Households with hard floors and short carpet want the floor swept every day without anyone at home, in daylight or in the dark. They need a robot vacuum that finds its way by laser, cleans along walls and into corners, passes under low furniture and stops at stairs. The owner must be able to empty it and clear hair from it without tools.

It returns to an existing charging dock. The dock has two upward contacts 80 mm apart, about 55 mm behind the robot's foremost point, gives 19 V at 0.6 A and sends a 38 kHz infrared beacon. The mains adapter has a 5.5 x 2.1 mm plug.

The maker is a plastics moulder that also assembles small appliances. Its toolroom builds moulds with straight slides but no unscrewing cores, and assembly is by hand at benches.

| Target | Value |
|---|---|
| Yearly volume | 100,000 |
| Width and length, everything included | 400 mm at most |
| Height | 105 mm at most |
| Mass | 2.8 kg at most |
| Battery | 14.8 V |
| Run time | 100 min at a mean 22 W |
| Driving speed | at least 0.2 m/s |
| Door thresholds | 7 mm |
| Suction, inlet closed | at least 1.8 kPa |
| Dirt carried | 150 g |
| Life | one full run a day for 3 years |
| Laser | class 1 |
| Factory cost | 80 euros |

---

**What the brief asks of the machine**

A run takes 22 W x 1.67 h = 37 Wh. Three years of daily runs come to 3 x 365 x 1.67 = 1,830 h. I plan for 2.5 kg, or 24.5 N, with about 9.8 N on each drive wheel and the rest on a caster.

The hardest case for the drive is a 7 mm threshold. A 70 mm wheel that climbs it from rest needs 9.8 N x 21 mm = 0.21 N m, and a friction coefficient of 0.75 at the edge.

**A round body that turns almost in its own width**

A square front would clean corners better. At the 400 mm limit, though, its corners sweep 566 mm when it turns, so it would jam in gaps that it can enter. A round body 331 mm long, with its axle 3 mm behind the centre, sweeps 343 mm. Two side brushes work toward the corners: their bristles reach 84 mm from the brushes' axes and 14 mm past the body's side, but stop about 18 mm short of a square corner. Reaching it takes longer bristles.

The roller lies across the middle, between the wheels. The bin fills the rear and pulls straight out. A bin lifted through the top would slide past its air seals; this one presses its front face squarely on to them. The battery sits right of centre, the fan left, and the main board at the front.

**Wheels that follow the floor**

The underside is 10 mm above the floor, so on fixed wheels the robot would be stranded on anything higher. Each wheel therefore hangs on a sprung arm that lets it drop another 27 mm.

A motor on the axle line, 38.5 mm long with its encoder, would reach 13 mm into the arch over the roller, which ends 76.5 mm from the centre. I put it on the arm's pivot, 54 mm from the axle, and the gearbox becomes the arm. Four spur stages give 60:1, so 4,500 rpm becomes 75 rpm, or 0.27 m/s. The motor's 4.5 mN m becomes about 0.2 N m after losses. A 0.5 A limit allows 0.6 N m for thresholds.

The spring presses the tyre down with 5.6 N and the rated drive adds 3.3 N. Together they stay below the 9.8 N of weight, so in normal driving the body rests on the arm's stop and doesn't bob; only a hard pull, above about 0.25 N m, lifts it.

At 0.6 N m the last gear pair carries 0.6 / 0.012 = 50 N. On 3.7 mm of shared face of module 0.8, with a form factor of 0.3, that is 56 MPa. Acetal yields at about 65 MPa but moist nylon at about 45, so the nylon axle gear fails in a stall: the pair must become wider or the current limit lower.

**Roller, duct and fan**

A motor in line with the roller would take 38 mm from its 138 mm length. A toothed belt, 15:50, lets the motor lie above it. The roller turns at 1,200 rpm with about 36 mN m. Its deck swings on a rear pivot, 5 mm up and 3 mm down at the roller, because a fixed roller would dig into carpet or miss hollows. The deck's duct meets the bin through foam 10 mm thick in a gap of about 7.5 mm, which takes up the swing.

A filter alone would be cheaper but would meet all the dust. Six 22 mm cyclones in the bin go first, then a pleated filter of 140 x 42 mm. The fan comes last, in clean air. Its 56 mm impeller at 19,000 rpm has a tip speed of 56 m/s, and 1.2 x 56² = 3.76 kPa, so 1.8 kPa needs a pressure coefficient of 0.48. The impeller is glass-filled PBT.

At that speed 1,830 h is two thousand million turns, so the fan gets a brushless motor. The cost aim keeps all the others brushed.

**Seeing the room, and touching it**

The scanner must look out above the shell, which sets the height: the top plate is at 74.5 mm and the turret's cap at 95 mm. The head turns at 330 rpm, once for every 50 mm driven. That is 36 million turns in its life, which would wear slip rings, so two coils carry the power and a light beam on the axis carries the data. The laser is a bought class 1 module. It needs no light in the room; its range in sunlight is to be tested.

Furniture between 78 and 95 mm high would strike the cap. The cap slides back 3 mm and trips a light barrier.

The bumper moves 4 mm against two sprung levers. Stopping 2.5 kg from 0.27 m/s in that distance takes 23 N, more than locked tyres and springs can give. The end stops and a rubber buffer take the rest. Ten infrared pairs behind a dark window help the robot to slow down first.

Five sensors look down for stairs. The front one is 36 mm ahead of the trailing caster roller. With friction of only 0.3 at the drive wheels, which carry four fifths of the weight, the robot stops in 16 mm. Two of the five are for reversing, one behind each drive wheel. Without them only the wheel-drop switches would warn, when the wheels already hang over the edge, and the robot could fall on someone below. They sit 51 mm behind the axle, so 51 - 16 = 35 mm, or 0.13 s at full speed, is left for the controller to react.

**What the moulds and benches decide**

At 100,000 a year the housings, wheel gear cases and ducts are injection moulded in ABS, and the gears and most sliding parts in acetal or nylon. Without unscrewing cores there are no moulded threads, so thread-forming screws go into plain bosses, and the gears are spur gears. Most steep faces where mould halves shut on each other lean 3 degrees.

Wheel axles and caster stem are cold headed, tyres compression moulded, and gaskets, blades and felt die-cut. The top plate is bought, in 2 mm toughened glass. It resists scratches but weighs 294 g.

The side-brush drives use the wheel drives' motor pinion and first gear. One robot thus takes four of the one and six of the other, from two moulds.

**Leads, assembly and service**

Each wheel lead leaves its arm on the pivot axis, so the swing only twists it. Apart from short leads inside the bumper and the scanner, all end in plugs round the main board.

Arms, side drives, deck, fan, scanner, turret, bumper and bin are built on benches. The first three enter the chassis from below and are held by screwed covers; fan, levers and main board go in from above. Six screws from below close the shell. The bumper follows, then the battery behind its own screwed door.

The owner pulls out the bin, presses two clips to free the roller frame, and pulls off the side brushes and caster roller, all without tools.

**Check against the brief**

- Volume: met in the choice of processes.
- Width and length: met, 358 mm across the bristle tips and 340 mm long.
- Height: met, 95 mm.
- Mass: not shown. 2.5 kg is the plan; the pieces' masses have yet to be added up.
- Battery: met, 14.8 V and 2.9 Ah.
- Run time: met at a mean 22 W, as 42.9 Wh / 22 W = 117 min on a new pack. With every motor at its rated power, 32.4 W in all, it falls below 80 min.
- Speed: met, 0.27 m/s.
- Thresholds: to be tested. The torque is there, but the grip is uncertain, the side brushes' stiff arms, 4.3 mm above the floor, may strike the edge, the rear of the roller frame, 2.4 mm above the floor, can lift only about 1.5 mm and will drag, and the last gear pair is too weak for a stall. The brush arms must yield or sit higher, and the deck's pivot must be able to rise.
- Suction: to be tested, as is pick-up on hard floors and short carpet.
- Dirt: to be tested. The room ahead of the cyclones is about 8,000 mm² x 31 mm = 250 ml, enough for 150 g of gritty dirt but not of fluff, which needs a larger bin. Question to the buyer: which dirt counts?
- Life: missed by the battery, the rest to be tested. The brushed motors are the doubt: small ones often wear out within 1,000 h, so 1,830 h calls for proven long-life brushes or brushless motors. The battery won't last 1,095 charges: a full run needs 100 / 117 = 85% of a new pack's charge, and such cells usually fall to 80% within about 500. Question to the buyer: may the pack be a wear part, replaced through its screwed door?
- Laser: the module is class 1; the finished scanner is to be tested.
- Corners: missed by about 18 mm; the side brushes need longer bristles.
- Stairs: to be tested forward and in reverse, dark floors included. In reverse the sensors see the edge 51 mm before the drive wheels reach it, and the robot needs 16 mm to stop.
- Dock and adapter: the sizes are met, with 20 mm pads 80 mm apart and 56 mm behind the front, and a 5.5 x 2.1 mm socket; homing on the beacon is to be tested. At the charger's 0.5 A a full charge takes at least 2.9 / 0.5 = 5.8 h, which leaves time for a daily run.
- Cost: not costed; parts, moulds and bench time must be priced before release. Brushed motors, shared gears and moulded housings serve it.

design.py (build123d, millimetres) builds the pieces and their assembly, and ends with product, the parts list, where each made piece names the folder of its shop programs. Its other words: bodies: what moves as one, the first standing still; joins: how the copies of a body hold; joints: a tree, each at 0 in the pose drawn; stops: copies that meet at the end of a range; couples: gears, screws, belts and cables; followers: pushed along until they touch; rolls: how it runs on the floor; springs: their two ends; cables: drawn only; order: each copy with the way it comes from, and how far; show: about six seconds of the product at work; along: threaded on before the wire is fixed; limbs: a latch, tab or flap that bends as part of its piece; yearly: how many are made in a year; spec: the ratings, loads, sizes and flows of such a product; drives: what moves each axis; tools: tool points with their payload. Part 1 of 4:

FILE: design.py
"""The front faces -y, the robot's left is +x."""
import math
from functools import cache

from build123d import *


# Mouldings and their screws
WALL, THIN, DRAFT, LEAD_IN = 2, 1.5, 0.6, 0.3
COVE, THIN_COVE, SEAT_COVE = WALL / 2, 0.7, 0.4  # radii of inside corners: between full walls, between thin ones, and where a part seats close by
SHUT_OFF = 3  # the draft of edges along which the two halves of a mould shut on each other
BOSS_D, PILOT_D, CLEAR_D, HEAD_SEAT_D = 5, 1.7, 2.5, 4.8  # for 2.2 thread-forming screws
CASE_PILOT_D, CASE_CLEAR_D = 2.3, 3.2  # for 2.9 thread-forming screws

# Body
BODY_R, FRONT_R, PLATE_R, HEIGHT = 162, 150, 148, 95
FLOOR, FLOOR_TOP, COVER_TOP, RIM_Z = 10, 12.5, 12.5, 19
COVER_SEAT = 11.3
SHELL_UNDER, SHELL_TOP, PLATE_TOP, RING_TOP = 70.5, 72.5, 74.5, 73.5
SHELL_Y, SHELL_END = 4, 136.3  # the white rear wall starts at this y and ends at this bearing from the front
TOWERS, TOWER_TOP = [(66, -121), (-66, -121), (147, 14), (-147, 14), (121, 80), (-108, 90)], 57
VENT_ARC, PANEL_ARC, PANEL_TOP = (113, 131), (-123, -101), 47
BUTTON_Y, BUTTON_SIZE, BUTTON_BOARD_Z, LAMPS = -112, (27, 17), 63.3, [(0, -133), (0, -138)]
BUTTON_SCREWS, BUTTON_PLAY = [(20, -116), (-20, -116)], 0.4  # the play keeps the switch from being held down

# Bumper
BUMPER_R, BUMPER_Y, BUMPER_TOP, BUMPER_FOOT, BUMPER_WALL, BUMPER_TRAVEL = 164, -3, 73, 18.5, 2.3, 4
WINDOW_Z, WINDOW_R, WINDOW_T, WINDOW_ARC = (34, 60), 163, 0.5, (-86, 68.3)
BUFFER_Z, BUFFER_ARC = (21, 28), 84
WALL_SENSOR_ARC = (73.5, 87.5)
RETAINER_BEARINGS, RETAINER_SCREW_R = (-84.5, -48.5, -9, 9, 48.5, 84.5), 159.7
EYE_BEARINGS, EYE_Z, EYE_PITCH, BEACON_PITCH = (-65, -54, -37, -22, -5, 5, 22, 37, 54, 65), (45, 53.5), 6.6, 7.6
HOLDER_ARC, HOLDER_WALL, HOLDER_BOSS_TOP, SHELF_Z = 88, 1.2, 27, 44.5
SENSOR_BOARD_Z, SENSOR_BOARD_BEARINGS, SENSOR_BOARD_SCREW_R = 52, (-59.5, -29.5, 29.5, 59.5), 158.2
SLEEVE_AT, SLEEVE_D, TONGUE_Z, BUMPER_SWAY, END_STOP_Y = (48, -129), 6, 24, 1.5, -10
LEVER_AT, LEVER_Z, LEVER_TIP_X, LEVER_EYE_Y, LEVER_EYE_D, LEVER_POST_X, LEVER_POST_D = (31, -137), 36, 66, -114, 1.6, 55, 2.8
LEVER_NOTCH_W, LEVER_NOTCH_FLOOR = 1.2, 2  # thins the eye's rim, so that the spring's loop goes round it
BARRIER_Y, BARRIER_Z = -104, 22

# Wheels and their arms
TYRE_D, TYRE_W, RIM_D, WHEEL_X, TREADS = 70, 18, 62, 102, 36
TYRE_STRETCH, BEAD = 1, 0.8  # on the diameter, and the height of the bead that keeps the tyre on
TYRE_ROOM = 1.3  # on each side of the tyre, in the openings above it
TYRE_OPENING = (WHEEL_X - TYRE_ROOM, WHEEL_X + TYRE_W + TYRE_ROOM)
ARM_X, PIVOT_Y, PIVOT_Z, ARM_DROP = 121, -51, 31, 29
SLEEVE_OD, SADDLES = 28, [(98, 101), (117.8, 120.8)]
WHEEL_STAGES = [(0.5, 12, 36), (0.5, 12, 36), (0.6, 12, 32), (0.8, 12, 30)]  # module, pinion, wheel: 60:1
STATIONS = [sum(m * (a + b) / 2 for m, a, b in WHEEL_STAGES[:k]) for k in range(5)]
ARM_LENGTH, LAYERS = STATIONS[-1], (2, 4.8, 7.6, 10.9)
ARM_ANGLE = math.degrees(math.asin((TYRE_D / 2 - PIVOT_Z) / ARM_LENGTH))
AXLE_Y = PIVOT_Y + ARM_LENGTH * math.cos(math.radians(ARM_ANGLE))
LOBES, ARM_SPLIT, ARM_WIDTH = (14.5, 11.6, 11.6, 12.5, 15), 9, 17.2
ARM_SCREWS, ARM_SCREW_SEAT = [(18, 13), (43, 15), (30.5, -13.6)], 10.5
HORN, HORN_X, HORN_EYE_D, ANCHOR_Y, ARM_ROOF = 34, 128.5, 2.4, 21.6, 53.5
HORN_W, HORN_SLOT = 7, (HORN_X - 4.3, HORN_X + 4.3)
WHEEL_COVER_SCREWS = [(90.5, -66), (84.5, -30.5), (141.3, -49.5)]
MOTOR_D, MOTOR_LENGTH, MOTOR_HOLES = 24.4, 31, 8.5  # motor faces: 6.4 pilot, 2 shaft, two holes 17 apart, M3 on size 370 and M2 on size 320
FLAT_MOTOR_HOLES, KNURL_BORE = 8, 1.95  # size 300 has its M2 holes 16 apart; the bore that takes a 2 shaft knurled to 2.15
SHIFT, BACKLASH, PIN_D, CRUSH = 0.3, 0.1, 2, 0.2  # CRUSH: interference of the ribs in moulded seats, on the diameter
PIN_SEAT_ABS, PIN_SEAT_POM = PIN_D - 0.02, PIN_D - 0.06  # as tight as each plastic bears for good
PIN_FEET, PIN_LENGTHS, PIN_ROOM = (0.7, 1, -3), (14, 14, 20), 0.7  # ISO 2338 pins may be 0.5 longer than their size
PIN_SLOT = 0.15  # the short pins' holes in the lid are so much longer each way along the arm, and the long pin's round hole places it
AXLE_BOSS_TOP = LAYERS[2] - 0.6  # the third gear's teeth pass over it, at either end of their play
PINION_Z, PINION_W, PINION_SHAFT, GEAR_RECESS = 1.8, 2.7, 4, 1.4  # from the motor's face

# Side brushes, caster, pads and cliff sensors
BRUSH_AT, BRUSH_R, BRUSH_HUB_D, BRUSH_ANGLES, SHANK, DISH_R = (95, -94), 84, 25, (-97, -75), 9, (22, 32)
SIDE_STAGES = [(0.5, 12, 36), (0.5, 12, 36), (0.5, 12, 40)]  # 30:1
SIDE_LEGS, SIDE_PIN_Z, SIDE_LID_Z = [(13, 225), (12, 185), (12, 60)], 12.2, 25.6  # from the output back to the motor
SIDE_COVER_SCREWS, SIDE_LID_SCREWS = [(75.5, -123), (64, -90.5), (112.5, -89)], [(90, -81.5), (80, -115.5)]
CASTER_Y, CASTER_WELL_D, CASTER_TRAIL, CASTER_ROLLER_D, CASTER_ROOF = -117, 46, 8.5, 24, 33
PAD_AT, PAD_SIZE, PAD_T, PLINTH_Z = (40, -113), 20, 0.4, 9.2
GATE_ROOM = 0.55  # between a gate's stub and the piece beside it
CLIFFS = [(0, -145, 0), (144.3, -33, 90), (-144.3, -33, 90), (110, 54, 90), (-110, 54, 90)]  # x, y, turn; the last two look down behind the drive wheels
REAR_LEAD = (135.5, 68.7)  # x and z at which the left rear sensor's lead leaves the exhaust room

# Brush deck and roller
ROLLER_Y, ROLLER_D, CORE_D, ROLLER_X = 17, 38, 20, (-66, 72)
ROLLER_Z, ROLLER_TURN, ROLLER_SLANT, BLADE_SKEW = ROLLER_D / 2, 110, 11, 8
DECK_PIVOT, DECK_DROP, DECK_LIFT, DECK_RIM, DECK_END = (59, 20), 4, 6.8, 12.5, -70
LEDGE_Y = -8  # the lower stop: the roller follows the floor 3 down and 5 up
LEDGE_Z = COVER_TOP + (DECK_PIVOT[0] - LEDGE_Y) * math.sin(math.radians(DECK_DROP))
DUCT_W, DUCT_Z, DUCT_MOUTH, DUCT_SEAL, DUCT_FOAM, TUNNEL_ROOF = 68, (20, 35), 59.5, 6, 10, 45.5
BELT_CENTRES, BELT_ANGLE, BELT_PITCH, PULLEY_TEETH = 36.2, 62, 1.5, (15, 50)  # six teeth of the small pulley are in mesh
ROLLER_MOTOR_SIZE, ROLLER_MOTOR_LENGTH, ROLLER_MOTOR_HOLES = (27.7, 10, 2.3), 38, 8  # the face of size 385: can, pilot and shaft, two M2.5 holes 16 apart
DOG, DOG_PLAY = 5.9, 0.3  # across the flats of the square that drives the roller
BELT_SCREWS = [(-9, 20), (27, 10), (-1, 33)]  # from the roller's axis, rearward and up
FRAME_X, FRAME_Y, FRAME_UNDER, OPENING_X, SKID = 88.5, (-4.5, 54), 3, (-70.5, 75), 0.6
LIPS, LIP_R, LIP_ARC = [(OPENING_X[0] - 0.5, -67), (73, OPENING_X[1] + 0.5)], 16, 55
CLIP_HALF, TAB_HALF, CLIP_BACK, CLIP_BARB, CLIP_SEAT = 9.8, 7, 53.7, 0.7, 11
STRIP_SCREWS, CLIP_X, HOOK_X = [(x, 43.5) for x in (-60, -20, 20, 60)], 48.5, -14
DOOR_SCREWS, SURROUND_SCREWS = [(-45.5, -86.5), (11, -80.5), (9, -22), (-94.5, -13.5)], [(82, -14), (97.5, 55), (-97.5, 55)]

# Battery, main board and fan
PACK_AT, PACK_SIZE = (-31, -51), (70, 38, 38)
MAIN_BOARD_Z, MAIN_BOARD_SCREWS = 46, [(13, -133), (-13, -133), (54, -80), (-54, -80)]
FAN_AT, FAN_Z, IMPELLER_D, EYE_D = (58, -26.5), (48.5, 59, 60.5, 67), 56, 30  # scroll floor, its top, duct floor, duct roof
FAN_SCREWS, FAN_FOOT, FAN_FOOT_TOP, FAN_DUCT_W, FAN_MOUTH, FAN_SHAFT = [(58, -70), (34.5, 52)], (91.5, -19), 45.5, 34, 65, 9.8
GROMMET_D, GROMMET_NECK, GROMMET_BORE = 8, 6.4, 4.4  # its groove and its two flanges are each 1.5 high
IMPELLER_PLATE, IMPELLER_TOP = FAN_Z[0] + 3.7, FAN_Z[0] + FAN_SHAFT + 1.2
SPOUT_X, SPOUT_Y, EXHAUST_FOAM, EXHAUST_ARC = 97.5, (44, 61), 2, (108.5, 134)  # the fan blows into a walled room between these bearings, behind the vent

# Scanner
TURRET_Y, CAP_D, CAP_UNDER, SURROUND_R, SURROUND_FLAT, SURROUND_TOP = -33, 98, 90, 54, 49.5, 78
POST_R, POST_D, HOOD_D, CAP_DISC_D = 46, 5.5, 68, CAP_D - 3.9
TURRET_TRAVEL, SHOE_SIZE, SHOE_TOP = 3, (6.6, 10.5), 77.5  # the cap slides back on a shoe under each post
SLIDER_R, SLIDER_TOP, TURRET_SENSOR_AT, TURRET_SPRING_X, TURRET_SPRING_Y = (41, 45), 74, (-42.3, -12), 45.8, (-6, 5)
SCANNER_Z, SCANNER_MOTOR_Y, SCANNER_BELT_Z, SCANNER_PULLEYS, SCANNER_SHAFT = 61, 48, 69.5, (30, 5.5), 9
SCANNER_RIM_Z, SCANNER_TOOTH_Z = 68, 65.3  # the pulley's rim passes over the angle sensor, and its teeth through the sensor's slot
SCANNER_EARS = [(26, -35), (-26, -35), (24, 35), (-24, 35)]
POWER_BOARD_SCREWS, HEAD_BOARD_SCREWS, HOOD_SCREWS, HEAD_BOARD_Z = [(0, 21.5), (0, -21.5)], [(22, 6), (-22, 6)], [(0, 23), (0, -23)], 79
COIL_LEAD, POWER_PADS, ANGLE_SENSOR_AT, OPTICS_Y = (6, 0), [(15.5, 0), (-15.5, 0)], (SCANNER_PULLEYS[0] - 1.6, 0), (7, 17)

# Dust bin
BIN_FRONT, BIN_X, BIN_SPLIT, BIN_TOP, BIN_WALL, BIN_LEDGE = 67, 98, 59.5, 70, 2.2, 91
FUNNEL_R, FUNNEL_BEARINGS, GALLERY_HALF, FINDER_D = 139, (5, 19.3, 32.8), 17, 12.5
GALLERY_TOP, VORTEX_Z, TRAY_Z, BARREL_D, TRAY_SCREWS = 30, 43, 48, 22, [(84, 94), (-84, 94)]
GUIDE_LENGTHS = (10, 10, 6)  # of the walls that lead the air into the barrels; the outermost stop short of the gallery's end
FLAP_T, FLAP_LAP, FLAP_SWING = 0.5, (3, 2.5, 5), 60  # it laps the inlet at the sides, below and above
HINGE_AT, LID_SWING, FILTER_SIZE, FILTER_Y = (64, 59.5), 100, (140, 42, 9), 98
HINGE_WALL, KNUCKLES, LID_WALL, LID_FOAM, TRAY_TOP, TRAY_FLANGE = 3.6, (18, 28), 2.6, 3, 57.5, 1.2
CATCH_X, CATCH_Y, CATCH_Z, CATCH_SWING = 8, 160.4, 46.2, 6  # half width, floor of the recess, holding face
LATCH_X, LATCH_Y, LATCH_TRAVEL, LATCH_SCREWS, LATCH_FLOOR = 26, 141, 2.5, [(16, 151), (-16, 151)], 60


# ---------------------------------------------------------------- sketches

def outline(*points, r=0):
    with BuildSketch() as sketch:
        Polygon(*points, align=None)
        if r:
            fillet(sketch.vertices(), r)
    return sketch.sketch


def rect(x0, x1, y0, y1, r=0):
    return outline((x0, y0), (x1, y0), (x1, y1), (x0, y1), r=r)


def discs(d, *places):
    with BuildSketch() as sketch:
        with Locations(*(places or [(0, 0)])):
            Circle(d / 2)
    return sketch.sketch


def slot(a, b, width):
    with BuildSketch() as sketch:
        with Locations(((a[0] + b[0]) / 2, (a[1] + b[1]) / 2)):
            SlotCenterToCenter(math.dist(a, b), width, rotation=math.degrees(math.atan2(b[1] - a[1], b[0] - a[0])))
    return sketch.sketch


def hexagon(across):
    with BuildSketch() as sketch:
        RegularPolygon(across / 2, 6, major_radius=False)
    return sketch.sketch


def path(*steps):
    """A closed outline: (x, y) is a line to that point, (x, y, r) an arc; r > 0 turns right."""
    with BuildSketch() as sketch:
        with BuildLine():
            for a, b in zip(steps, steps[1:] + steps[:1]):
                RadiusArc(a[:2], b[:2], b[2]) if len(b) > 2 else Line(a[:2], b[:2])
        make_face()
    return sketch.sketch


def polar(r, angle, centre=(0, 0)):
    return centre[0] + r * math.cos(math.radians(angle)), centre[1] + r * math.sin(math.radians(angle))


def bearing(r, angle, y=0):
    """A point at an angle from straight ahead, toward the robot's left."""
    return polar(r, angle - 90, (0, y))


def wedge(a0, a1, y=0):
    return outline((0, y), *[bearing(300, a0 + (a1 - a0) * k / 4, y) for k in range(5)])


def sector(r0, r1, a0, a1, y=0):
    return (discs(2 * r1, (0, y)) - discs(2 * r0, (0, y))) & wedge(a0, a1, y)


def grown(shape, by):
    with BuildSketch() as sketch:
        add(shape)
        offset(amount=by, kind=Kind.ARC if by > 0 else Kind.INTERSECTION)
    return sketch.sketch


def eased(shape, r):
    """The sketch with its hollow corners rounded."""
    with BuildSketch() as sketch:
        add(shape)
        offset(amount=r)
        offset(amount=-r)
    return sketch.sketch


def both(shape):
    """A sketch, or a list of points, with its mirror image on the robot's other side."""
    return shape + ([(-x, y) for x, y in shape] if isinstance(shape, list) else shape.mirror(Plane.YZ))


def around(shape, count, start=0):
    with BuildSketch() as sketch:
        with PolarLocations(0, count, start):
            add(shape)
    return sketch.sketch


def teeth(module, count, shift):
    """Involute spur teeth of 20 degrees, one of them on +x."""
    pitch, pressure = module * count / 2, math.radians(20)
    base, tip, root = pitch * math.cos(pressure), pitch + module * (1 + shift), pitch - module * (1.25 - shift)
    roll = lambda r: math.tan(math.acos(min(base / r, 1))) - math.acos(min(base / r, 1))
    half = lambda r: math.degrees((module * (math.pi / 2 + 2 * shift * math.tan(pressure)) - BACKLASH / 2) / (2 * pitch) + roll(pitch) - roll(r))
    low = max(base, root)
    flank = [root, low + 0.4 * (tip - low), tip]
    edges = []
    for k in range(count):
        turn = 360 * k / count
        rise, fall = ([polar(r, turn + side * half(r)) for r in flank] for side in (-1, 1))
        edges += [Edge.make_three_point_arc(*rise), Edge.make_line(rise[2], fall[2]), Edge.make_three_point_arc(*fall[::-1]), Edge.make_line(fall[0], polar(root, turn + 360 / count - half(root)))]
    return Sketch([Face(Wire(edges))])


# ---------------------------------------------------------------- features

def prism(sketch, z0, z1, draft=None, on=Plane.XY):
    """The sketch at z0, drawn out to z1, narrowing by the draft; faces up to 3 high need none."""
    draft = (DRAFT if abs(z1 - z0) > 3 else 0) if draft is None else draft
    way, solids = on.z_dir * math.copysign(1, z1 - z0), []
    for face in sketch.faces():
        solid = Solid.extrude(on.offset(z0) * face, way * abs(z1 - z0))
        sides = [f for f in solid.faces() if abs(f.normal_at().dot(way)) < 0.5]
        solids.append(solid.draft(sides, Plane(on.offset(z0).origin, z_dir=way), draft) if draft else solid)
    return Part(solids) if len(solids) > 1 else solids[0]


def revolved(profile, y=0):
    """A profile of (radius, z), turned about an upright axis."""
    return Solid.revolve((Plane.XZ * profile.face()), 360, Axis.Z).rotate(Axis.Z, 90).translate((0, y, 0))


def pad(sketch, z0, z1, draft=None, on=Plane.XY):
    add(prism(sketch, z0, z1, draft, on))


def pocket(sketch, z0, z1, draft=None, on=Plane.XY):
    add(prism(sketch, z0, z1, draft, on), mode=Mode.SUBTRACT)


def trim(sketch, z0, z1, draft=None, on=Plane.XY):
    add(prism(sketch, z0, z1, draft, on), mode=Mode.INTERSECT)


def turn(*profile, y=0, mode=Mode.ADD):
    add(revolved(path(*profile), y), mode=mode)


def post(places, root, tip, d=BOSS_D):
    """Drafted posts that are d across at the tip."""
    return prism(discs(d, *places), tip, root, -DRAFT)


def hole(places, d, z0, z1):
    return prism(discs(d, *places), z0, z1, 0)


def cored(places, d, mouth, end):
    """Holes left by drafted core pins, d across at half their depth."""
    return prism(discs(d + abs(end - mouth) * math.tan(math.radians(DRAFT)), *places), mouth, end, DRAFT)


def lead_ins(places, d, mouth, way):
    """Cones at the mouths of holes d across that run up (way = 1) or down (-1) from there."""
    return prism(discs(d + 2 * LEAD_IN, *places), mouth, mouth + way * 1.5 * LEAD_IN, 45)


def crush_ribs(crest, root, z0, z1, draft=0):
    """Eight ribs 0.8 wide that stand from the diameter root to the diameter crest."""
    half = math.degrees(0.8 / crest)
    return prism(around(sector(*sorted((crest / 2, root / 2)), -half, half), 8, 22.5), z0, z1, draft)


def bosses(places, root, tip, depth=7.5, d=BOSS_D, pilot=PILOT_D):
    """Screw bosses with pilot holes from the tip."""
    add(post(places, root, tip, d))
    add(cored(places, pilot, tip, tip + math.copysign(depth, root - tip)), mode=Mode.SUBTRACT)


def holes(places, d, z0, z1):
    add(hole(places, d, z0, z1), mode=Mode.SUBTRACT)


def shaft_seat(mouth, end):
    """A blind bore for a motor's knurled shaft: the piece is pressed on until the shaft's end meets the bottom."""
    add([hole([(0, 0)], KNURL_BORE, mouth, end), lead_ins([(0, 0)], KNURL_BORE, mouth, 1)], mode=Mode.SUBTRACT)


def inside_corners(shape, way=1):
    """Its sharp inside edges, or with way = -1 its outside ones."""
    sides = {}
    for face in shape.faces():
        for edge in face.edges():
            sides.setdefault(edge, []).append((face, edge))
    pairs = [(edge, *(face.normal_at(edge @ 0.5) for face in (left, right))) for (left, edge), (right, _) in (pair for pair in sides.values() if len(pair) == 2)]
    return ShapeList(edge for edge, a, b in pairs if way * a.cross(b).dot(edge % 0.5) < -0.4)


def at_heights(edges, *heights):
    """Those that lie level at one of these heights."""
    return ShapeList(edge for edge in edges if any(all(abs((edge @ t).Z - z) < 0.001 for t in (0, 0.5, 1)) for z in heights))


def corners_within(piece, *spans):
    """The inside corners of the piece so far whose middles lie within these spans of x, y and z."""
    return inside_corners(piece.part).filter_by(lambda edge: all(low < at < high for at, (low, high) in zip(edge.center(), spans)))


def coves(piece, radius, *heights):
    """Rounds the inside corners that the piece so far has at these heights."""
    fillet(at_heights(inside_corners(piece.part), *heights), radius)


def cover_screws(places):
    holes(places, CLEAR_D, FLOOR, COVER_TOP)
    holes(places, HEAD_SEAT_D, FLOOR, COVER_SEAT)


def mirrored(shape, about=Plane.YZ):
    with BuildPart() as piece:
        add(shape)
        mirror(about=about, mode=Mode.REPLACE)
    return piece.part


def facing(angle, y=0):
    """An upright sketch plane through the axis whose normal points outward at that bearing."""
    return Plane((0, y, 0), x_dir=(*polar(1, angle), 0), z_dir=(*bearing(1, angle), 0))


# ---------------------------------------------------------------- chassis and its covers

SIDE_AXES = [BRUSH_AT]
for leg, heading in SIDE_LEGS:
    SIDE_AXES.append(polar(leg, heading, SIDE_AXES[-1]))
LEVER_POSTS = both([(LEVER_POST_X, LEVER_EYE_Y)])
CLIFF_SCREWS = [polar(13.5, angle, (x, y)) for x, y, angle in CLIFFS]
PACK_LEAD = (PACK_AT[0] + PACK_SIZE[0] / 2 + 3.8, PACK_AT[1])
PACK_ROOF = COVER_TOP + PACK_SIZE[2] + 0.3
DROP_SWITCH_AT, DROP_SWITCH_Z = (HORN_X + 3, -27.2), 51  # the horn reaches its lever in the last 3 mm of the wheel's drop
SWITCH_SHELF_Y, SWITCH_SHELF_T = (-37, DROP_SWITCH_AT[1] + 2.5), 2.4
SWITCH_PEG, SWITCH_SCREW = ((DROP_SWITCH_AT[0] + dx, DROP_SWITCH_AT[1]) for dx in (-3.25, 3.25))


def wheel_cover_shape():
    plate = outline((77.2, -69.4), (140, -69.4), (140, -38), (100.8, -38), (100.8, -27), (82.5, -27), (77.2, -47.6), r=1.5)
    return (plate & discs(2 * FRONT_R - 3.6)) + discs(5.4, WHEEL_COVER_SCREWS[2])


def side_cover_shape():
    return path((59.5, -88.5), (78.5, -72.5), (101.5, -72.5), (125, -96, 26), (125, -140), (75, -134), (59.5, -118.5, 15.5)) & discs(2 * FRONT_R - 4.6)


def side_case_shape(by=0):
    shape = discs(2 * (12.2 + by), SIDE_AXES[0], SIDE_AXES[3]) + discs(2 * (11.2 + by), *SIDE_AXES[1:3])
    return shape + discs(6 + 2 * by, *SIDE_LID_SCREWS)


def door_shape():
    plate = outline((-49.3, -92.5), (15.8, -92.5), (15.8, -6), (-98.2, -6), (-98.2, -25.4), (-81.3, -25.4), (-75.2, -47), (-75.2, -73))
    return plate + (rect(-5.5, 5.5, -96, -92) - discs(CASTER_WELL_D, (0, CASTER_Y)))


def surround_shape():
    rim = outline((-94.5, -5.7), (16.1, -5.7), (16.1, -11), (94.5, -11), (94.5, 66.5), (-94.5, 66.5))
    return rim + both(slot((92, 55), SURROUND_SCREWS[1], 7.5)) + slot((82, -9), SURROUND_SCREWS[0], 7.5)


def brush_dish(side=1):
    """The shallow dish round a side brush, which runs across the covers' seams."""
    flat, edge = DISH_R
    return revolved(path((0, FLOOR), (edge, FLOOR), (flat, FLOOR + 0.7, -80), (0, FLOOR + 0.7))).translate((side * BRUSH_AT[0], BRUSH_AT[1], 0))


def floor_grooves():
    """A groove from each end of the roller frame to the wheel beside it."""
    return [prism(outline((-2, FLOOR), (1.5, FLOOR), (1.5, FLOOR + 0.5)), s * FRAME_X, s * (WHEEL_X - 1), 0, Plane.YZ) for s in (1, -1)]


def exhaust_walls():
    """With the wheel's hood, the bay's wall and the top shell they close the room between the fan's spout and the vent"""
    fins = slot((122, 40), bearing(165, EXHAUST_ARC[0]), 2.7) + slot((BIN_X + 2, 98.5), bearing(165, EXHAUST_ARC[1]), 2.7)
    walls = prism((fins & discs(2 * 159.6)) + rect(SPOUT_X + 0.85, BIN_X + 3.1, 40, 65), FLOOR_TOP, SHELL_UNDER - 0.2)
    under_rim = revolved(outline((141, FLOOR), (170, FLOOR), (170, 19.3), (141, FLOOR + 1)))
    x, z = REAR_LEAD
    return walls - under_rim - [prism(rect(SPOUT_X, BIN_X + 4, *SPOUT_Y), FAN_Z[0] + THIN, SHELL_UNDER, -DRAFT), prism(rect(x - 1.3, x + 1.3, 41, 49), z - 1.5, SHELL_UNDER, -DRAFT)]


def bay_shape():
    """The room for the bin, down to the ledges that carry it."""
    return both(outline((0, 66.5), (BIN_X + 0.5, 66.5), (BIN_X + 0.5, 113), (112, 129), (112, 200), (0, 200)))


def hoods():
    """The rooms that open downward, each with the height of its roof."""
    x, y = PACK_AT
    return [
        (rect(x - 36, x + 43, y - 19.7, y + 19.7, 2), PACK_ROOF),
        (discs(CASTER_WELL_D, (0, CASTER_Y)), CASTER_ROOF),
        (rect(-91, 91, -9, 64.5), TUNNEL_ROOF),
        (rect(-91, -60, -4, 64.5) + rect(-62, -29.5, 16, 55), 68.3),
        (both(outline((80, -63.8), (95, -63.8), (95, -66.4), (122, -66.4), (122, -32), (95, -32), (95, -37), (80, -37))), TUNNEL_ROOF),
        (both(outline((120.2, -66.4), (131.5, -66.4), (139.1, -51.9), (139.1, 20), (120.2, 20))), ARM_ROOF),
        (both(rect(100, 122, -33.5, 39.5)), 68.3),
    ]


def rooms():
    """The air under the hoods. Its corners are round, but for three on each side that run out where the tyre's room breaks through the arm's."""
    first, *others = [solid for shape, roof in hoods() for solid in prism(shape, FLOOR - 1, roof).solids()]
    runs_out = lambda at: any(math.dist((abs(at.X), at.Y), middle) < 1 for middle in ((130, 19.5), (121.5, -33), (98, -32.5)))
    return [room.fillet(COVE, [edge for edge in inside_corners(room, -1) if edge.center().Z > FLOOR and not runs_out(edge.center())]) for room in first.fuse(*others).solids()]


def notches():
    """Openings in the hoods' walls that run out at the underside: the suction duct and the wheel leads."""
    return [prism(rect(-41.6, 41.6, 63, 66.3), 43.5, FLOOR - 1, -SHUT_OFF), prism(both(rect(78.2, 81, PIVOT_Y - 3.5, PIVOT_Y + 3.5)), PIVOT_Z + 4, FLOOR - 1, -SHUT_OFF)]


def switch_pockets():
    """The rooms above the drop switches' shelves, with a cove on the side that takes the blow of the arm's stop"""
    room = prism(rect(-7.7, 6.6, -11.4, 5.9).translate(DROP_SWITCH_AT), DROP_SWITCH_Z, ARM_ROOF + 3.1, -SHUT_OFF)
    room = room.fillet(COVE, at_heights(room.edges(), DROP_SWITCH_Z).sort_by(Axis.X)[:1])
    return Part([room, room.mirror(Plane.YZ)])


def openings():
    """Openings in the roofs and the floor: for the roller's lead, the tyres, the springs' horns, the drop switches and the side drives."""
    return [prism(rect(-32.5, -25.5, 28, 44), 71, 51, SHUT_OFF), prism(both(rect(*TYRE_OPENING, -14, 20)), 67.5, 70.5), prism(both(rect(*HORN_SLOT, -59.5, -15)), ARM_ROOF - 0.1, ARM_ROOF + 2.5),
            switch_pockets(), prism(both(eased(side_case_shape(THIN_COVE), COVE)), FLOOR, COVER_TOP + 13, 0)]


def switch_shelves():
    """They carry the drop switches. A slanted seat in each one's front edge is the arm's lower stop: the horn meets it before the switch's lever bottoms"""
    front, back = SWITCH_SHELF_Y
    shelves = prism(both(rect(122, 140, front, back) + rect(120.3, 122, front, -33.6)), ARM_ROOF + 0.5, DROP_SWITCH_Z - SWITCH_SHELF_T)
    horn = rect(-HORN_W / 2, HORN_W / 2, 0, HORN).rotate(Axis.Z, -ARM_DROP).translate((PIVOT_Y, PIVOT_Z))
    return shelves - [prism(horn, s * HORN_SLOT[0], s * HORN_SLOT[1], 0, Plane.YZ) for s in (1, -1)]


def make_chassis():
    recesses = both(grown(wheel_cover_shape(), 0.2) + grown(side_cover_shape(), 0.2)) + grown(door_shape(), 0.2) + grown(surround_shape(), 0.2)
    reach = discs(2 * FRONT_R) + both(discs(7.6, WHEEL_COVER_SCREWS[2]) + outline((140, -46), (146, -45), (147.9, -40), (147.9, -20), (140, -20)))
    reach -= both(rect(147.9, 170, -26, SHELL_Y))
    with BuildPart() as piece:
        # Floor, with the chamfered rear rim and the lip that locates the top shell
        turn((0, FLOOR), (141, FLOOR), (BODY_R, 16), (BODY_R, RIM_Z), (159.7, RIM_Z), (159.7, 21.5), (158.3, 21.5), (158.2, 17), (140.7, FLOOR_TOP), (0, FLOOR_TOP))
        coves(piece, COVE, 17)
        trim(rect(-170, 170, SHELL_Y, 170), FLOOR - 1, 25)
        pad(reach & rect(-170, 170, -170, SHELL_Y + 0.1) - both(rect(141, 170, SHELL_Y - 0.5, 10)), FLOOR, FLOOR_TOP)
        pad(both(rect(PAD_AT[0] - 13.5, PAD_AT[0] + 13.5, PAD_AT[1] - 13, PAD_AT[1] + 13, 4)), FLOOR, PLINTH_Z, 30)
        pad(both(outline((0, -149), (19, -148.3), (24.8, -131), (25.2, -122), (0, -122))), FLOOR, PLINTH_Z, 30)  # the nose ahead of the caster
        # Hoods and the front wall, with coves at their feet and on their roofs; the walls of the bin bay and the screw towers
        pack_hood, caster_well, tunnel, motor_hood, *wheel_hoods = [prism(grown(shape, WALL - 0.05), FLOOR_TOP, roof + WALL) for shape, roof in hoods()]
        add(caster_well)
        pad(both(sector(FRONT_R - 1.8, FRONT_R - 0.1, 8, 36)), FLOOR_TOP, TONGUE_Z - 0.2)
        fillet(at_heights(inside_corners(piece.part), FLOOR_TOP).filter_by(lambda edge: edge.length > 50 and edge.radius < FRONT_R - 1), COVE)
        pad(both(sector(FRONT_R - 2.6, FRONT_R, 35, 63.5)), FLOOR_TOP, 55)
        pad(grown(recesses, THIN) & reach, FLOOR_TOP, COVER_TOP + WALL)
        add([pack_hood, tunnel, motor_hood])
        fillet(corners_within(piece, (-95, 95), (-75, 70), (COVER_TOP + THIN, 20)) + corners_within(piece, (-95, 95), (10, 58), (TUNNEL_ROOF, 70)), COVE)
        add(wheel_hoods)
        fillet(corners_within(piece, (-130, 130), (-40, 40), (20, 70)).filter_by(lambda edge: abs(edge.center().X) > 93), COVE)
        pad(both(rect(BIN_X + 0.5, BIN_X + 3.2, 63.8, 100) + rect(90, BIN_X + 3, 63.8, 66.5)), FLOOR_TOP, SHELL_UNDER - 0.2)
        add(exhaust_walls())
        for (x, y), wall, half in zip(TOWERS[2:] + [FAN_FOOT], (140, -140, BIN_X + 2, -BIN_X - 2, 99.5), (4.5, 4.5, 1.2, 4.5, 3.5)):  # webs from the towers to the walls beside them
            pad(rect(*sorted((x, wall)), y - half, y + half), FLOOR_TOP, ARM_ROOF + 1 if (x, y) in TOWERS else 38.5)
        add([prism(discs(11.8, *TOWERS), FLOOR_TOP, TOWER_TOP), prism(discs(11.8, FAN_FOOT), FLOOR_TOP, FAN_FOOT_TOP)])
        joins = [((-145, 145), (5, 20)), ((-145, 145), (75, 100)), ((92, 99.5), (60, 70)), ((-99.5, -92), (60, 70))]  # of the webs and of the bay's walls
        fillet([edge for x, y in joins for edge in corners_within(piece, x, y, (25, 45)) if edge.length > 30], COVE)
        # Bosses on the floor and on the roofs
        cover_bosses = both(WHEEL_COVER_SCREWS + SIDE_COVER_SCREWS) + DOOR_SCREWS + SURROUND_SCREWS
        standing = [(both([SLEEVE_AT]), FLOOR_TOP, TONGUE_Z - 0.2), (both([(LEVER_AT[0], BARRIER_Y + dy) for dy in (0, 10)]), FLOOR_TOP, BARRIER_Z), (CLIFF_SCREWS, FLOOR_TOP, FLOOR_TOP + 8),
                    (MAIN_BOARD_SCREWS[:2], CASTER_ROOF + 1, MAIN_BOARD_Z), (MAIN_BOARD_SCREWS[2:], FLOOR_TOP, MAIN_BOARD_Z),
                    (FAN_SCREWS[:1], FLOOR_TOP, FAN_Z[2] + THIN, GROMMET_BORE), (FAN_SCREWS[1:], TUNNEL_ROOF + 1, FAN_Z[2] + THIN, GROMMET_BORE),
                    (both([(HORN_X, ANCHOR_Y)]), FLOOR_TOP, SHELL_UNDER - 0.3)]  # the top shell keeps the wheel springs' loops on these
        add([post(*row) for row in standing] + [post(cover_bosses, FLOOR_TOP, 22), post([(0, CASTER_Y)], CASTER_ROOF + 1, 42, 8),
            post(both([LEVER_AT]), FLOOR_TOP, LEVER_Z, 6), hole(both([LEVER_AT]), 4.6, LEVER_Z, LEVER_Z + 3.2)])
        add([post(LEVER_POSTS, FLOOR_TOP, LEVER_Z - 0.7, 3.8), post(LEVER_POSTS, LEVER_Z - 1, LEVER_Z + 6, LEVER_POST_D)])
        roots = at_heights(inside_corners(piece.part), FLOOR_TOP, COVER_TOP + WALL, CASTER_ROOF + WALL).filter_by(lambda edge: edge.is_closed)
        fillet(roots.filter_by(lambda edge: math.hypot(edge.arc_center.X, edge.arc_center.Y) < FRONT_R - 7), THIN_COVE)  # of the bosses that stand free
        for at, root in zip(FAN_SCREWS, (FLOOR_TOP, TUNNEL_ROOF + 1)):  # ribs that the fan's grommets stand on
            pad(around(rect(0, GROMMET_D / 2, -0.5, 0.5), 4, 45).translate(at), FAN_Z[1] - THIN, root, -DRAFT)
        # Ribs that stop the bumper's ends, and hold them down
        end_stops = prism(both(rect(140, 157, END_STOP_Y, END_STOP_Y + 3.5)), FLOOR_TOP, 24)
        add(end_stops - prism(both(rect(147.9, 160, -20, 0)), FLOOR, FLOOR_TOP + 0.3, 0))
        # Everything that opens downward
        add(rooms() + notches(), mode=Mode.SUBTRACT)
        pocket(recesses, FLOOR, COVER_TOP)
        pocket(both(rect(100.5, 108, -69.4 - GATE_ROOM, -69) + rect(87, 93, -73, -72.5 + GATE_ROOM)), FLOOR, COVER_TOP)  # reliefs for the gates of the wheel covers and the side bases
        add([brush_dish(1), brush_dish(-1), *floor_grooves()], mode=Mode.SUBTRACT)
        add(switch_shelves())
        add(openings(), mode=Mode.SUBTRACT)
        add([prism(discs(8.8, *TOWERS), FLOOR - 0.5, TOWER_TOP - WALL), prism(discs(9, FAN_FOOT), FLOOR - 0.5, FAN_FOOT_TOP - THIN)], mode=Mode.SUBTRACT)
        pocket(bay_shape() - both(rect(BIN_LEDGE, 120, 60, 110)), FLOOR - 1, 22, -DRAFT)
        pocket(bay_shape() & rect(-99, 99, 66.5, 112), FLOOR_TOP, 22, -DRAFT)
        pocket(both(outline((BIN_X, 101), bearing(175, SHELL_END), (BIN_X, 175))), RIM_Z, 23, -DRAFT)
        # Upper saddles of the wheel arms and of the brush deck, and the arms' stops
        for x0, x1 in SADDLES:
            saddle = prism(both(rect(x0, x1, -66.6, -34.4)), TUNNEL_ROOF + 0.5, PIVOT_Z)
            add(saddle - prism(discs(SLEEVE_OD + 0.3 - (ARM_X - x1) / 36, (PIVOT_Y, PIVOT_Z)), -150, 150, 0, Plane.YZ))
        ribs = [prism(rect(side * 73.5 - 1.5, side * 73.5 + 1.5, 54.3, 65), top, DECK_PIVOT[1]) for side, top in ((1, TUNNEL_ROOF + 0.5), (-1, 68.8))]
        add([rib - prism(discs(5.3, DECK_PIVOT), -90, 90, 0, Plane.YZ) for rib in ribs])
        pad(both(rect(ARM_X + 6, ARM_X + 12, AXLE_Y - 1, AXLE_Y + 1)), ARM_ROOF + 0.5, TYRE_D / 2 + LOBES[4], 0)
        # Two ribs that guide the battery on to its socket
        for y in (PACK_AT[1] - 10, PACK_AT[1] + 10):
            pad(rect(PACK_AT[0] + 35.2, PACK_AT[0] + 44, y - 0.9, y + 0.9), COVER_TOP + PACK_SIZE[2] + 1, 22)
        add([post(both([SWITCH_SCREW]), DROP_SWITCH_Z - 1, DROP_SWITCH_Z - 4.3, 4.2), hole(both([SWITCH_PEG]), 1.9, DROP_SWITCH_Z - 1, DROP_SWITCH_Z + 3)])
        # Openings in the floor and the roofs, and screw holes
        eyes = [(rect(2.5, 8.5, -2.2, 2.2) + rect(-8.5, -2.5, -2.2, 2.2)).rotate(Axis.Z, angle).translate((x, y)) for x, y, angle in CLIFFS]
        tabs = both(rect(PAD_AT[0] - 2.7, PAD_AT[0] + 2.7, PAD_AT[1] - 10.4, PAD_AT[1] - 9.3) + rect(PAD_AT[0] - 2.7, PAD_AT[0] + 2.7, PAD_AT[1] + 9.3, PAD_AT[1] + 10.4))
        for (x, y, angle), half in zip(CLIFFS, (13, 9.5, 9.5, 9.5, 9.5)):
            pocket(rect(-half, half, -2.8, 2.8).rotate(Axis.Z, angle).translate((x, y)), PLINTH_Z, FLOOR + 0.6)
        add([prism(tabs, PLINTH_Z - 0.1, FLOOR_TOP + 0.1, 0), *[prism(pair, FLOOR, FLOOR_TOP) for pair in eyes], cored([(0, CASTER_Y)], 4.2, CASTER_ROOF, 42),
             hole(both([(117, 49)]), 2.4, FLOOR, FLOOR + 0.8), prism(rect(-2.9, 2.9, -6, 6).translate(PACK_LEAD), PACK_ROOF - 0.5, PACK_ROOF + 2.3),
             hole(TOWERS, CASE_CLEAR_D, TOWER_TOP - 3, TOWER_TOP), hole([FAN_FOOT], GROMMET_NECK, FAN_FOOT_TOP - 3, FAN_FOOT_TOP), cored(cover_bosses, PILOT_D, COVER_TOP, 20.5),
             cored(both([SWITCH_SCREW]), 1.55, DROP_SWITCH_Z, DROP_SWITCH_Z - 4.3), cored(both([LEVER_AT]), PILOT_D, LEVER_Z + 3.2, LEVER_Z - 5), cored(both([SLEEVE_AT]), PILOT_D, TONGUE_Z - 0.2, FLOOR_TOP + 1)]
            + [cored(places, PILOT_D, tip, tip - 7.8) for places, _, tip, *_ in standing[1:]], mode=Mode.SUBTRACT)
    return piece.part


def make_battery_door():
    with BuildPart() as piece:
        pad(door_shape() - rect(HOOK_X - 8.4, HOOK_X + 8.4, -8.3, 0), FLOOR, COVER_TOP)
        pocket(rect(-72, 12.5, -71.5, -31.5), FLOOR, FLOOR + 0.3)  # seat of the rating label
        cover_screws(DOOR_SCREWS)
    return piece.part


def make_deck_surround():
    with BuildPart() as piece:
        opening = rect(-FRAME_X - 0.8, FRAME_X + 0.8, -6, 55) + rect(-70, 70, 50, 58) + both(rect(CLIP_X - 15, CLIP_X + 15, 50, 62))
        pad(surround_shape() - opening, FLOOR, COVER_TOP)
        pad(both(rect(72, 75, 55, 63.8)), COVER_TOP, DECK_PIVOT[1])
        pocket(discs(5.3, DECK_PIVOT), -90, 90, 0, Plane.YZ)
        add(floor_grooves(), mode=Mode.SUBTRACT)
        cover_screws(SURROUND_SCREWS)
    return piece.part


@cache
def make_left_wheel_cover():
    with BuildPart() as piece:
        pad(wheel_cover_shape(), FLOOR, COVER_TOP)
        for x0, x1 in SADDLES:
            add(prism(rect(x0, x1, -65, -38.2), COVER_TOP, 22) - prism(discs(SLEEVE_OD + 0.3 - (ARM_X - x1) / 36, (PIVOT_Y, PIVOT_Z)), 0, 150, 0, Plane.YZ))
        add(brush_dish(), mode=Mode.SUBTRACT)
        cover_screws(WHEEL_COVER_SCREWS)
        pocket(discs(7, WHEEL_COVER_SCREWS[2]), FLOOR, COVER_SEAT)
    return piece.part


def make_right_wheel_cover():
    return mirrored(make_left_wheel_cover())


def pad_section(tab_set):
    """The strip's cross-section through the pad and its two tabs, which are folded over inside the chassis."""
    half, r, z = PAD_SIZE / 2 - PAD_T / 2, 0.6, PLINTH_Z - PAD_T / 2
    end = [(half, FLOOR_TOP + PAD_T / 2), (half + 2.5, FLOOR_TOP + PAD_T / 2)] if tab_set else [(half, FLOOR_TOP + PAD_T / 2 + 2.5 - r * (2 - math.pi / 2))]
    with BuildSketch() as sketch:
        with BuildLine():
            FilletPolyline(*[(-y, h) for y, h in end[::-1]], (-half, z), (half, z), *end, radius=r)
        trace(line_width=PAD_T)
    return sketch.sketch


def pad_face():
    half = PAD_SIZE / 2
    return rect(-half, half, -half, half, 2) - rect(-3.3, 3.3, half - 1.4, half) - rect(-3.3, 3.3, -half, 1.4 - half)


def make_charging_pad(tab_set=True):
    with BuildPart() as piece:
        pad(pad_face(), PLINTH_Z - PAD_T, PLINTH_Z)
        pad(pad_section(tab_set), -2.5, 2.5, 0, Plane.YZ)
    return piece.part


# ---------------------------------------------------------------- top shell

POSTS = [bearing(POST_R, angle) for angle in (0, 120, 240)]
TURRET_SCREWS = [bearing(49.3, angle) for angle in (55, 158, -158, -55)]
at_turret = lambda places: [(x, y + TURRET_Y) for x, y in places]


def oval(by=0):
    length, width = BUTTON_SIZE
    return slot(((width - length) / 2, BUTTON_Y), ((length - width) / 2, BUTTON_Y), width + 2 * by)


def surround_outline(by=0):
    with BuildSketch() as sketch:
        Circle(SURROUND_R + by)
        Rectangle(2 * (SURROUND_FLAT + by), 140, mode=Mode.INTERSECT)
        fillet([v for v in sketch.vertices() if abs(v.Y) > 10], 8 + by)
    return sketch.sketch


def latch_notch(by):
    return rect(-LATCH_X - by, LATCH_X + by, LATCH_Y - by, 175, 2 + by)


def panel_gap(arc, by=0):
    half = BODY_R * math.sin(math.radians(arc[1] - arc[0]) / 2) + by
    return outline((-half, RIM_Z - 1), (half, RIM_Z - 1), (half - 0.5, PANEL_TOP + by), (0.5 - half, PANEL_TOP + by))


def shell_wall(out, inside, z0=RIM_Z, z1=68):
    lean = lambda z: (z - RIM_Z) * math.tan(math.radians(DRAFT))
    return revolved(outline((BODY_R + out - lean(z0), z0), (BODY_R + out - lean(z1), z1), (BODY_R + inside - lean(z1), z1), (BODY_R + inside - lean(z0), z0)))


def rear_quarters():
    return prism(both(wedge(45, SHELL_END) & rect(0, 200, SHELL_Y, 200)), RIM_Z, 75)

def make_top_shell():
    edge = BODY_R - 0.55
    rear = revolved(path((BODY_R, RIM_Z), (edge, 70), (edge - 3.5, RING_TOP, -3.5), (PLATE_R + 0.3, RING_TOP), (PLATE_R + 0.3, SHELL_TOP), (146, SHELL_TOP), (146, SHELL_UNDER),
                         (PLATE_R + 1, SHELL_UNDER), (PLATE_R + 2, RING_TOP - WALL), (edge - 3.5, RING_TOP - WALL), (edge - WALL, 70, 1.5), (BODY_R - WALL, RIM_Z)))
    front = revolved(outline((146, SHELL_TOP), (PLATE_R, SHELL_TOP), (PLATE_R + 0.1, 68.4), (153.6, 68.2), (153.8, 56), (152, 56), (151.8, 66.3), (146.2, 66.5), (146.1, SHELL_UNDER), (146, SHELL_UNDER)))
    with BuildPart() as piece:
        pad(discs(2 * PLATE_R), SHELL_UNDER, SHELL_TOP)
        add(rear & rear_quarters())
        add(front & prism(rect(-170, 170, -170, SHELL_Y + 1.2), 75, 55))
        # Returns that close the gap behind the bumper
        returns = prism(both(outline((154, 22), (160.8, 22), (160.2, 70), (158, 72), (147, 72), (147, 67.3), (152.8, 67.3), (153.9, 56))), 0, -12, 0, Plane.XZ)
        add(returns & rear_quarters() & prism(outline((0, 22), (SHELL_Y + 1.5, 22), (SHELL_Y + 2.7, 72), (0, 72)), -170, 170, 0, Plane.YZ))
        pad(oval(2.3), SHELL_TOP, PLATE_TOP + 0.5)
        bosses(TOWERS, SHELL_UNDER + 1, TOWER_TOP, 11, 6.4, CASE_PILOT_D)
        bosses(at_turret(SCANNER_EARS), SHELL_UNDER + 1, SCANNER_Z + THIN)
        bosses(BUTTON_SCREWS, SHELL_UNDER + 1, BUTTON_BOARD_Z + 1.2, 7)
        pad(discs(BOSS_D, *at_turret(TURRET_SCREWS)), SHELL_UNDER, SHELL_UNDER - 0.7)
        holes(at_turret(TURRET_SCREWS), CLEAR_D, SHELL_UNDER - 1, SHELL_TOP)
        windows = discs(HOOD_D + 8, (0, TURRET_Y)) + slot((0, TURRET_Y + 30), (0, TURRET_Y + SCANNER_MOTOR_Y), 26) + oval(0.2) + latch_notch(0.4) + rect(-8.5, 8.5, LATCH_Y - 11.5, LATCH_Y - 5.7)
        pocket(windows + both(rect(*TYRE_OPENING, -12, 18, 2)) + discs(3.1, *LAMPS) + turret_flag(0.5, TURRET_TRAVEL).translate((0, TURRET_Y)), SHELL_UNDER - 0.01, PLATE_TOP + 1, 0)
        for arc in (VENT_ARC, PANEL_ARC):
            pocket(panel_gap(arc, 0.15), 150, 170, 0, facing(sum(arc) / 2))
    return piece.part


def top_plate_shape():
    turret = surround_outline(0.3).translate((0, TURRET_Y)) + surround_outline(0.3).translate((0, TURRET_Y + GATE_ROOM - 0.3))  # the surround's gate is at its rear
    return discs(2 * PLATE_R) - turret - oval(2.5) - latch_notch(0.4) - slot(*LAMPS, 3.2)


def make_top_plate():
    with BuildPart() as piece:
        pad(top_plate_shape(), SHELL_TOP, PLATE_TOP)
    return piece.part


def make_button():
    flange = SHELL_UNDER - BUTTON_PLAY
    with BuildPart() as piece:
        pad(oval(), flange, PLATE_TOP + 0.5)
        fillet(piece.edges().group_by(Axis.Z)[-1], 0.6)
        pad(oval(1.5), flange - 1.2, flange)
        pocket(oval(-1.4), flange - 1.2, PLATE_TOP - 1)
        add(post([(0, BUTTON_Y)], PLATE_TOP - 1, BUTTON_BOARD_Z + 1.2 + 4.3, 2.5))
        coves(piece, THIN_COVE, PLATE_TOP - 1)
    return piece.part


def make_light_guide():
    with BuildPart() as piece:
        pad(slot(*LAMPS, 7), SHELL_UNDER - THIN, SHELL_UNDER)
        pad(discs(2.9, *LAMPS), SHELL_UNDER, PLATE_TOP)
        pad(discs(2.9, *LAMPS), SHELL_UNDER - THIN, BUTTON_BOARD_Z + 2.7)
    return piece.part


def side_panel(arc):
    """A panel flush with the rear wall, with a flange behind it, turned so that it faces -y."""
    add(shell_wall(0, -WALL - 0.1) & prism(panel_gap(arc), 150, 170, 0, facing(0)))
    add(shell_wall(-WALL, -WALL - 1.2, 22) & prism(panel_gap(arc, 2.5), 150, 170, 0, facing(0)))


def make_vent_grille():
    with BuildPart() as piece:
        side_panel(VENT_ARC)
        for z in range(25, 44, 4):
            pocket(slot((-20, z), (20, z), 2.6), BODY_R + 1, 150, 1, facing(0))
    return piece.part


SWITCH_AT, JACK_AT, PANEL_FACE = (11, 34), (-15, 34), 158


def make_switch_panel():
    with BuildPart() as piece:
        side_panel(PANEL_ARC)
        pad(rect(-25.5, 26.5, 23, 45, 3), PANEL_FACE + 0.8, PANEL_FACE - THIN, 0, facing(0))
        pad(rect(-25.5, 26.5, 23, 45, 3), PANEL_FACE + 0.8, PANEL_FACE + 1.5, 0, facing(0))
        pocket(rect(-23.5, 24.5, 25, 43, 1), PANEL_FACE, 165, -1, facing(0))
        pocket(rect(SWITCH_AT[0] - 9.5, SWITCH_AT[0] + 9.5, SWITCH_AT[1] - 6.35, SWITCH_AT[1] + 6.35) + discs(8.2, JACK_AT), 150, 165, 0, facing(0))
    return piece.part


# ---------------------------------------------------------------- bumper, about its own centre

BUMPER_SLIDES = (-90, 0, 90)
bumper_outside = lambda z: BUMPER_R - (z - BUMPER_FOOT) * math.tan(math.radians(DRAFT))
bumper_inside = lambda z: bumper_outside(z) - BUMPER_WALL
RETAINER_SCREWS = [bearing(RETAINER_SCREW_R, a) for a in RETAINER_BEARINGS]
SENSOR_BOARD_SCREWS = [bearing(SENSOR_BOARD_SCREW_R, a) for a in SENSOR_BOARD_BEARINGS]


def wall_sensor_gap(by=0, start=WALL_SENSOR_ARC[0]):
    a, b = (bearing(BUMPER_R, angle - sum(WALL_SENSOR_ARC) / 2)[0] for angle in (start, WALL_SENSOR_ARC[1]))
    return rect(a - by, b + by, WINDOW_Z[0] - 1.5 - by, WINDOW_Z[1] + by, 2 + by)


def bumper_openings():
    """The wall sensor's seat, and behind the window an opening for each lamp and each receiver, each with the bearing along which it is cored."""
    cores = [(90, prism(rect(-61, -6.6, WINDOW_Z[0] - 1.5, WINDOW_Z[1], 2), 146, 170, -DRAFT, facing(90)))]
    r = WINDOW_R - 0.8
    for angle, pitch in [(0, BEACON_PITCH)] + [(angle, EYE_PITCH) for angle in EYE_BEARINGS]:
        way = min(BUMPER_SLIDES, key=lambda s: abs(s - angle))
        for side in (1, -1):
            (x0, y), (x1, _) = (bearing(r, angle - way + side * math.degrees(along / r)) for along in (0.7, pitch - 0.7))
            cores.append((way, prism(rect(*sorted((x0, x1)), *EYE_Z), 6 - y, -y - 7, on=facing(way))))
    return cores


def make_bumper():
    edge, under = bumper_outside(69.5), BUMPER_TOP - WALL
    with BuildPart() as piece:
        turn((BUMPER_R, BUMPER_FOOT), (edge, 69.5), (edge - 3.5, BUMPER_TOP, -3.5), (156, BUMPER_TOP), (PLATE_R + 1.3, 70.6), (PLATE_R + 1.3, 69), (155.3, under), (edge - 3.5, under),
             (edge - BUMPER_WALL, 69.5, 1.2), (BUMPER_R - BUMPER_WALL, BUMPER_FOOT))
        trim(rect(-170, 170, -170, 0), BUMPER_FOOT, BUMPER_TOP)
        add(post(both([bearing(BUMPER_R - BUMPER_WALL, HOLDER_ARC + 0.35)]), under + 0.2, BUMPER_FOOT, 1.4))  # ribs that place the eye holder
        pocket(sector(WINDOW_R, 170, -90, WINDOW_ARC[1] + 1) & rect(-180, 180, -180, bearing(WINDOW_R, WINDOW_ARC[0])[1]), *WINDOW_Z, 0)
        pocket(sector(BUMPER_R - 1, 170, -90, 90) & rect(-180, 180, -180, bearing(BUMPER_R - 1, BUFFER_ARC)[1]), *BUFFER_Z, 0)
        add([opening for _, opening in bumper_openings()], mode=Mode.SUBTRACT)
    return piece.part


def holder_notches(by=0):
    """Above the retainer's bosses, and at both ends, where the wall sensor lies."""
    half, floor = 1.25 + math.degrees(by / RETAINER_SCREW_R), HOLDER_BOSS_TOP - by
    over_bosses = [prism(sector(RETAINER_SCREW_R - 3.4 - by, 170, a - half, a + half), floor, SHELF_Z + 1, -SHUT_OFF) for a in RETAINER_BEARINGS[1:-1]]
    return over_bosses + [prism(both(sector(140, 170, SENSOR_BOARD_ARC + 1 - half, 100)), floor, SHELF_Z + 1, -SHUT_OFF)]


def make_eye_holder():
    """A black lining of the bumper: it carries the sensor board, parts each lamp from its receiver, and keeps all bosses off the glossy wall"""
    foot, top, inner = bumper_inside(BUMPER_FOOT) - 0.03, bumper_inside(SHELF_Z) - 0.03, SENSOR_BOARD_R[0]
    with BuildPart() as piece:
        turn((foot, BUMPER_FOOT), (top, SHELF_Z), (inner, SHELF_Z), (inner, SHELF_Z - HOLDER_WALL), (top - HOLDER_WALL, SHELF_Z - HOLDER_WALL), (foot - HOLDER_WALL, BUMPER_FOOT))
        trim(wedge(-HOLDER_ARC, HOLDER_ARC), BUMPER_FOOT, SHELF_Z, SHUT_OFF)
        add(holder_notches(), mode=Mode.SUBTRACT)
        add(post(RETAINER_SCREWS, HOLDER_BOSS_TOP, BUMPER_FOOT, 4.6) & hole([(0, 0)], 2 * foot - 1, BUMPER_FOOT, SHELF_Z))
        add(cored(RETAINER_SCREWS, PILOT_D, BUMPER_FOOT, HOLDER_BOSS_TOP - 1), mode=Mode.SUBTRACT)
        add([prism(rect(-0.7, 0.7, 0.1 - top, -inner - 2).rotate(Axis.Z, angle), SHELF_Z, SENSOR_BOARD_Z) for angle in (0, *EYE_BEARINGS)])
        # A flat keeps the gate's stub out of the glued joint, and the wall behind it is made up to its thickness
        pad(rect(-13.8, 13.8, 0.6 - top, GATE_ROOM + HOLDER_WALL - top), SHELF_Z - 0.5, BUMPER_FOOT)
        pocket(rect(-15, 15, -170, GATE_ROOM - foot), BUMPER_FOOT, SENSOR_BOARD_Z + 1, -DRAFT)
        bosses(SENSOR_BOARD_SCREWS, SHELF_Z, SENSOR_BOARD_Z, 6.5, 4.6)
        for angle, half in ((BUMPER_SOCKET, 3.7), (WALL_SOCKET, 1.5)):  # for the two plugs
            pocket(sector(SENSOR_SOCKET_R - 3, top - HOLDER_WALL - 0.1, angle - half, angle + half), SHELF_Z - 2, SHELF_Z + 0.5)
    return piece.part


WINDOW_SPAN = (WINDOW_ARC[0] + 0.1, WINDOW_ARC[1] - 0.2)


def make_window():
    with BuildPart() as piece:
        pad(sector(WINDOW_R, WINDOW_R + WINDOW_T, *WINDOW_SPAN), WINDOW_Z[0] + 0.15, WINDOW_Z[1] - 0.15, 0)
    return piece.part


def make_buffer():
    low, high = BUFFER_Z
    with BuildPart() as piece:
        turn((BUMPER_R - 1, low), (BUMPER_R + 1, low), (BUMPER_R + 1.8, low + 0.8), (BUMPER_R + 1.8, high - 0.8), (BUMPER_R + 1, high), (BUMPER_R - 1, high))
        trim(wedge(-BUFFER_ARC, BUFFER_ARC), low, high, 0)
    return piece.part


def tongues(foot=FLOOR_TOP):
    x, y, top = SLEEVE_AT[0], SLEEVE_AT[1] - BUMPER_Y, TONGUE_Z + WALL
    return prism(both(rect(x - 7.4, x + 7.4, -170, y + 6.9)), top, foot, -SHUT_OFF) & prism(discs(314.4, (0, -BUMPER_Y)), foot, top)


def make_retainer():
    x, y = SLEEVE_AT[0], SLEEVE_AT[1] - BUMPER_Y
    inner, side = discs(310, (0, -BUMPER_Y)), SLEEVE_D / 2 + BUMPER_SWAY
    with BuildPart() as piece:
        turn((140, FLOOR), (BUMPER_R - 1.3, FLOOR), (BUMPER_R - 0.1, FLOOR + 1.2, -1.2), (BUMPER_R, BUMPER_FOOT), (BUMPER_R - BUMPER_WALL, BUMPER_FOOT), (BUMPER_R - BUMPER_WALL - 0.1, FLOOR_TOP), (140, FLOOR_TOP))
        trim(rect(-170, 170, -170, 0), BUMPER_FOOT, FLOOR, SHUT_OFF)
        pocket(inner - both(rect(147.9 + BUMPER_SWAY, 170, -20, 5)), FLOOR - 1, FLOOR_TOP + 1, 0)
        # The nose that meets the dock, and a scallop to each side of it
        pad(sector(BUMPER_R - 4, BUMPER_R - 1, -5, 5), FLOOR + 0.5, FLOOR - 1.5, 20)
        scallop = revolved(outline((BUMPER_R - 3, FLOOR - 0.5), (BUMPER_R + 1, FLOOR - 0.5), (BUMPER_R + 1, FLOOR + 3)))
        add(scallop & prism(both(wedge(7, 26)), FLOOR - 1, FLOOR + 4, 0), mode=Mode.SUBTRACT)
        add(post(RETAINER_SCREWS, FLOOR_TOP, BUMPER_FOOT, 6))
        stop = END_STOP_Y - BUMPER_TRAVEL - BUMPER_Y
        pad(both(rect(150.5, 162.3, stop - 2.2, stop)), FLOOR_TOP, BUMPER_FOOT)  # end stops
        add([hole(RETAINER_SCREWS, CLEAR_D, FLOOR, BUMPER_FOOT), prism(discs(4.5, *RETAINER_SCREWS), FLOOR - 0.1, BUMPER_FOOT - WALL)], mode=Mode.SUBTRACT)
        # Guide tongues
        add(tongues() - prism(inner, FLOOR_TOP, TONGUE_Z))
        pocket(both(rect(x - side, x + side, y - BUMPER_TRAVEL - 0.3 - SLEEVE_D / 2, y + SLEEVE_D / 2, 1)), TONGUE_Z, TONGUE_Z + WALL)
    return piece.part
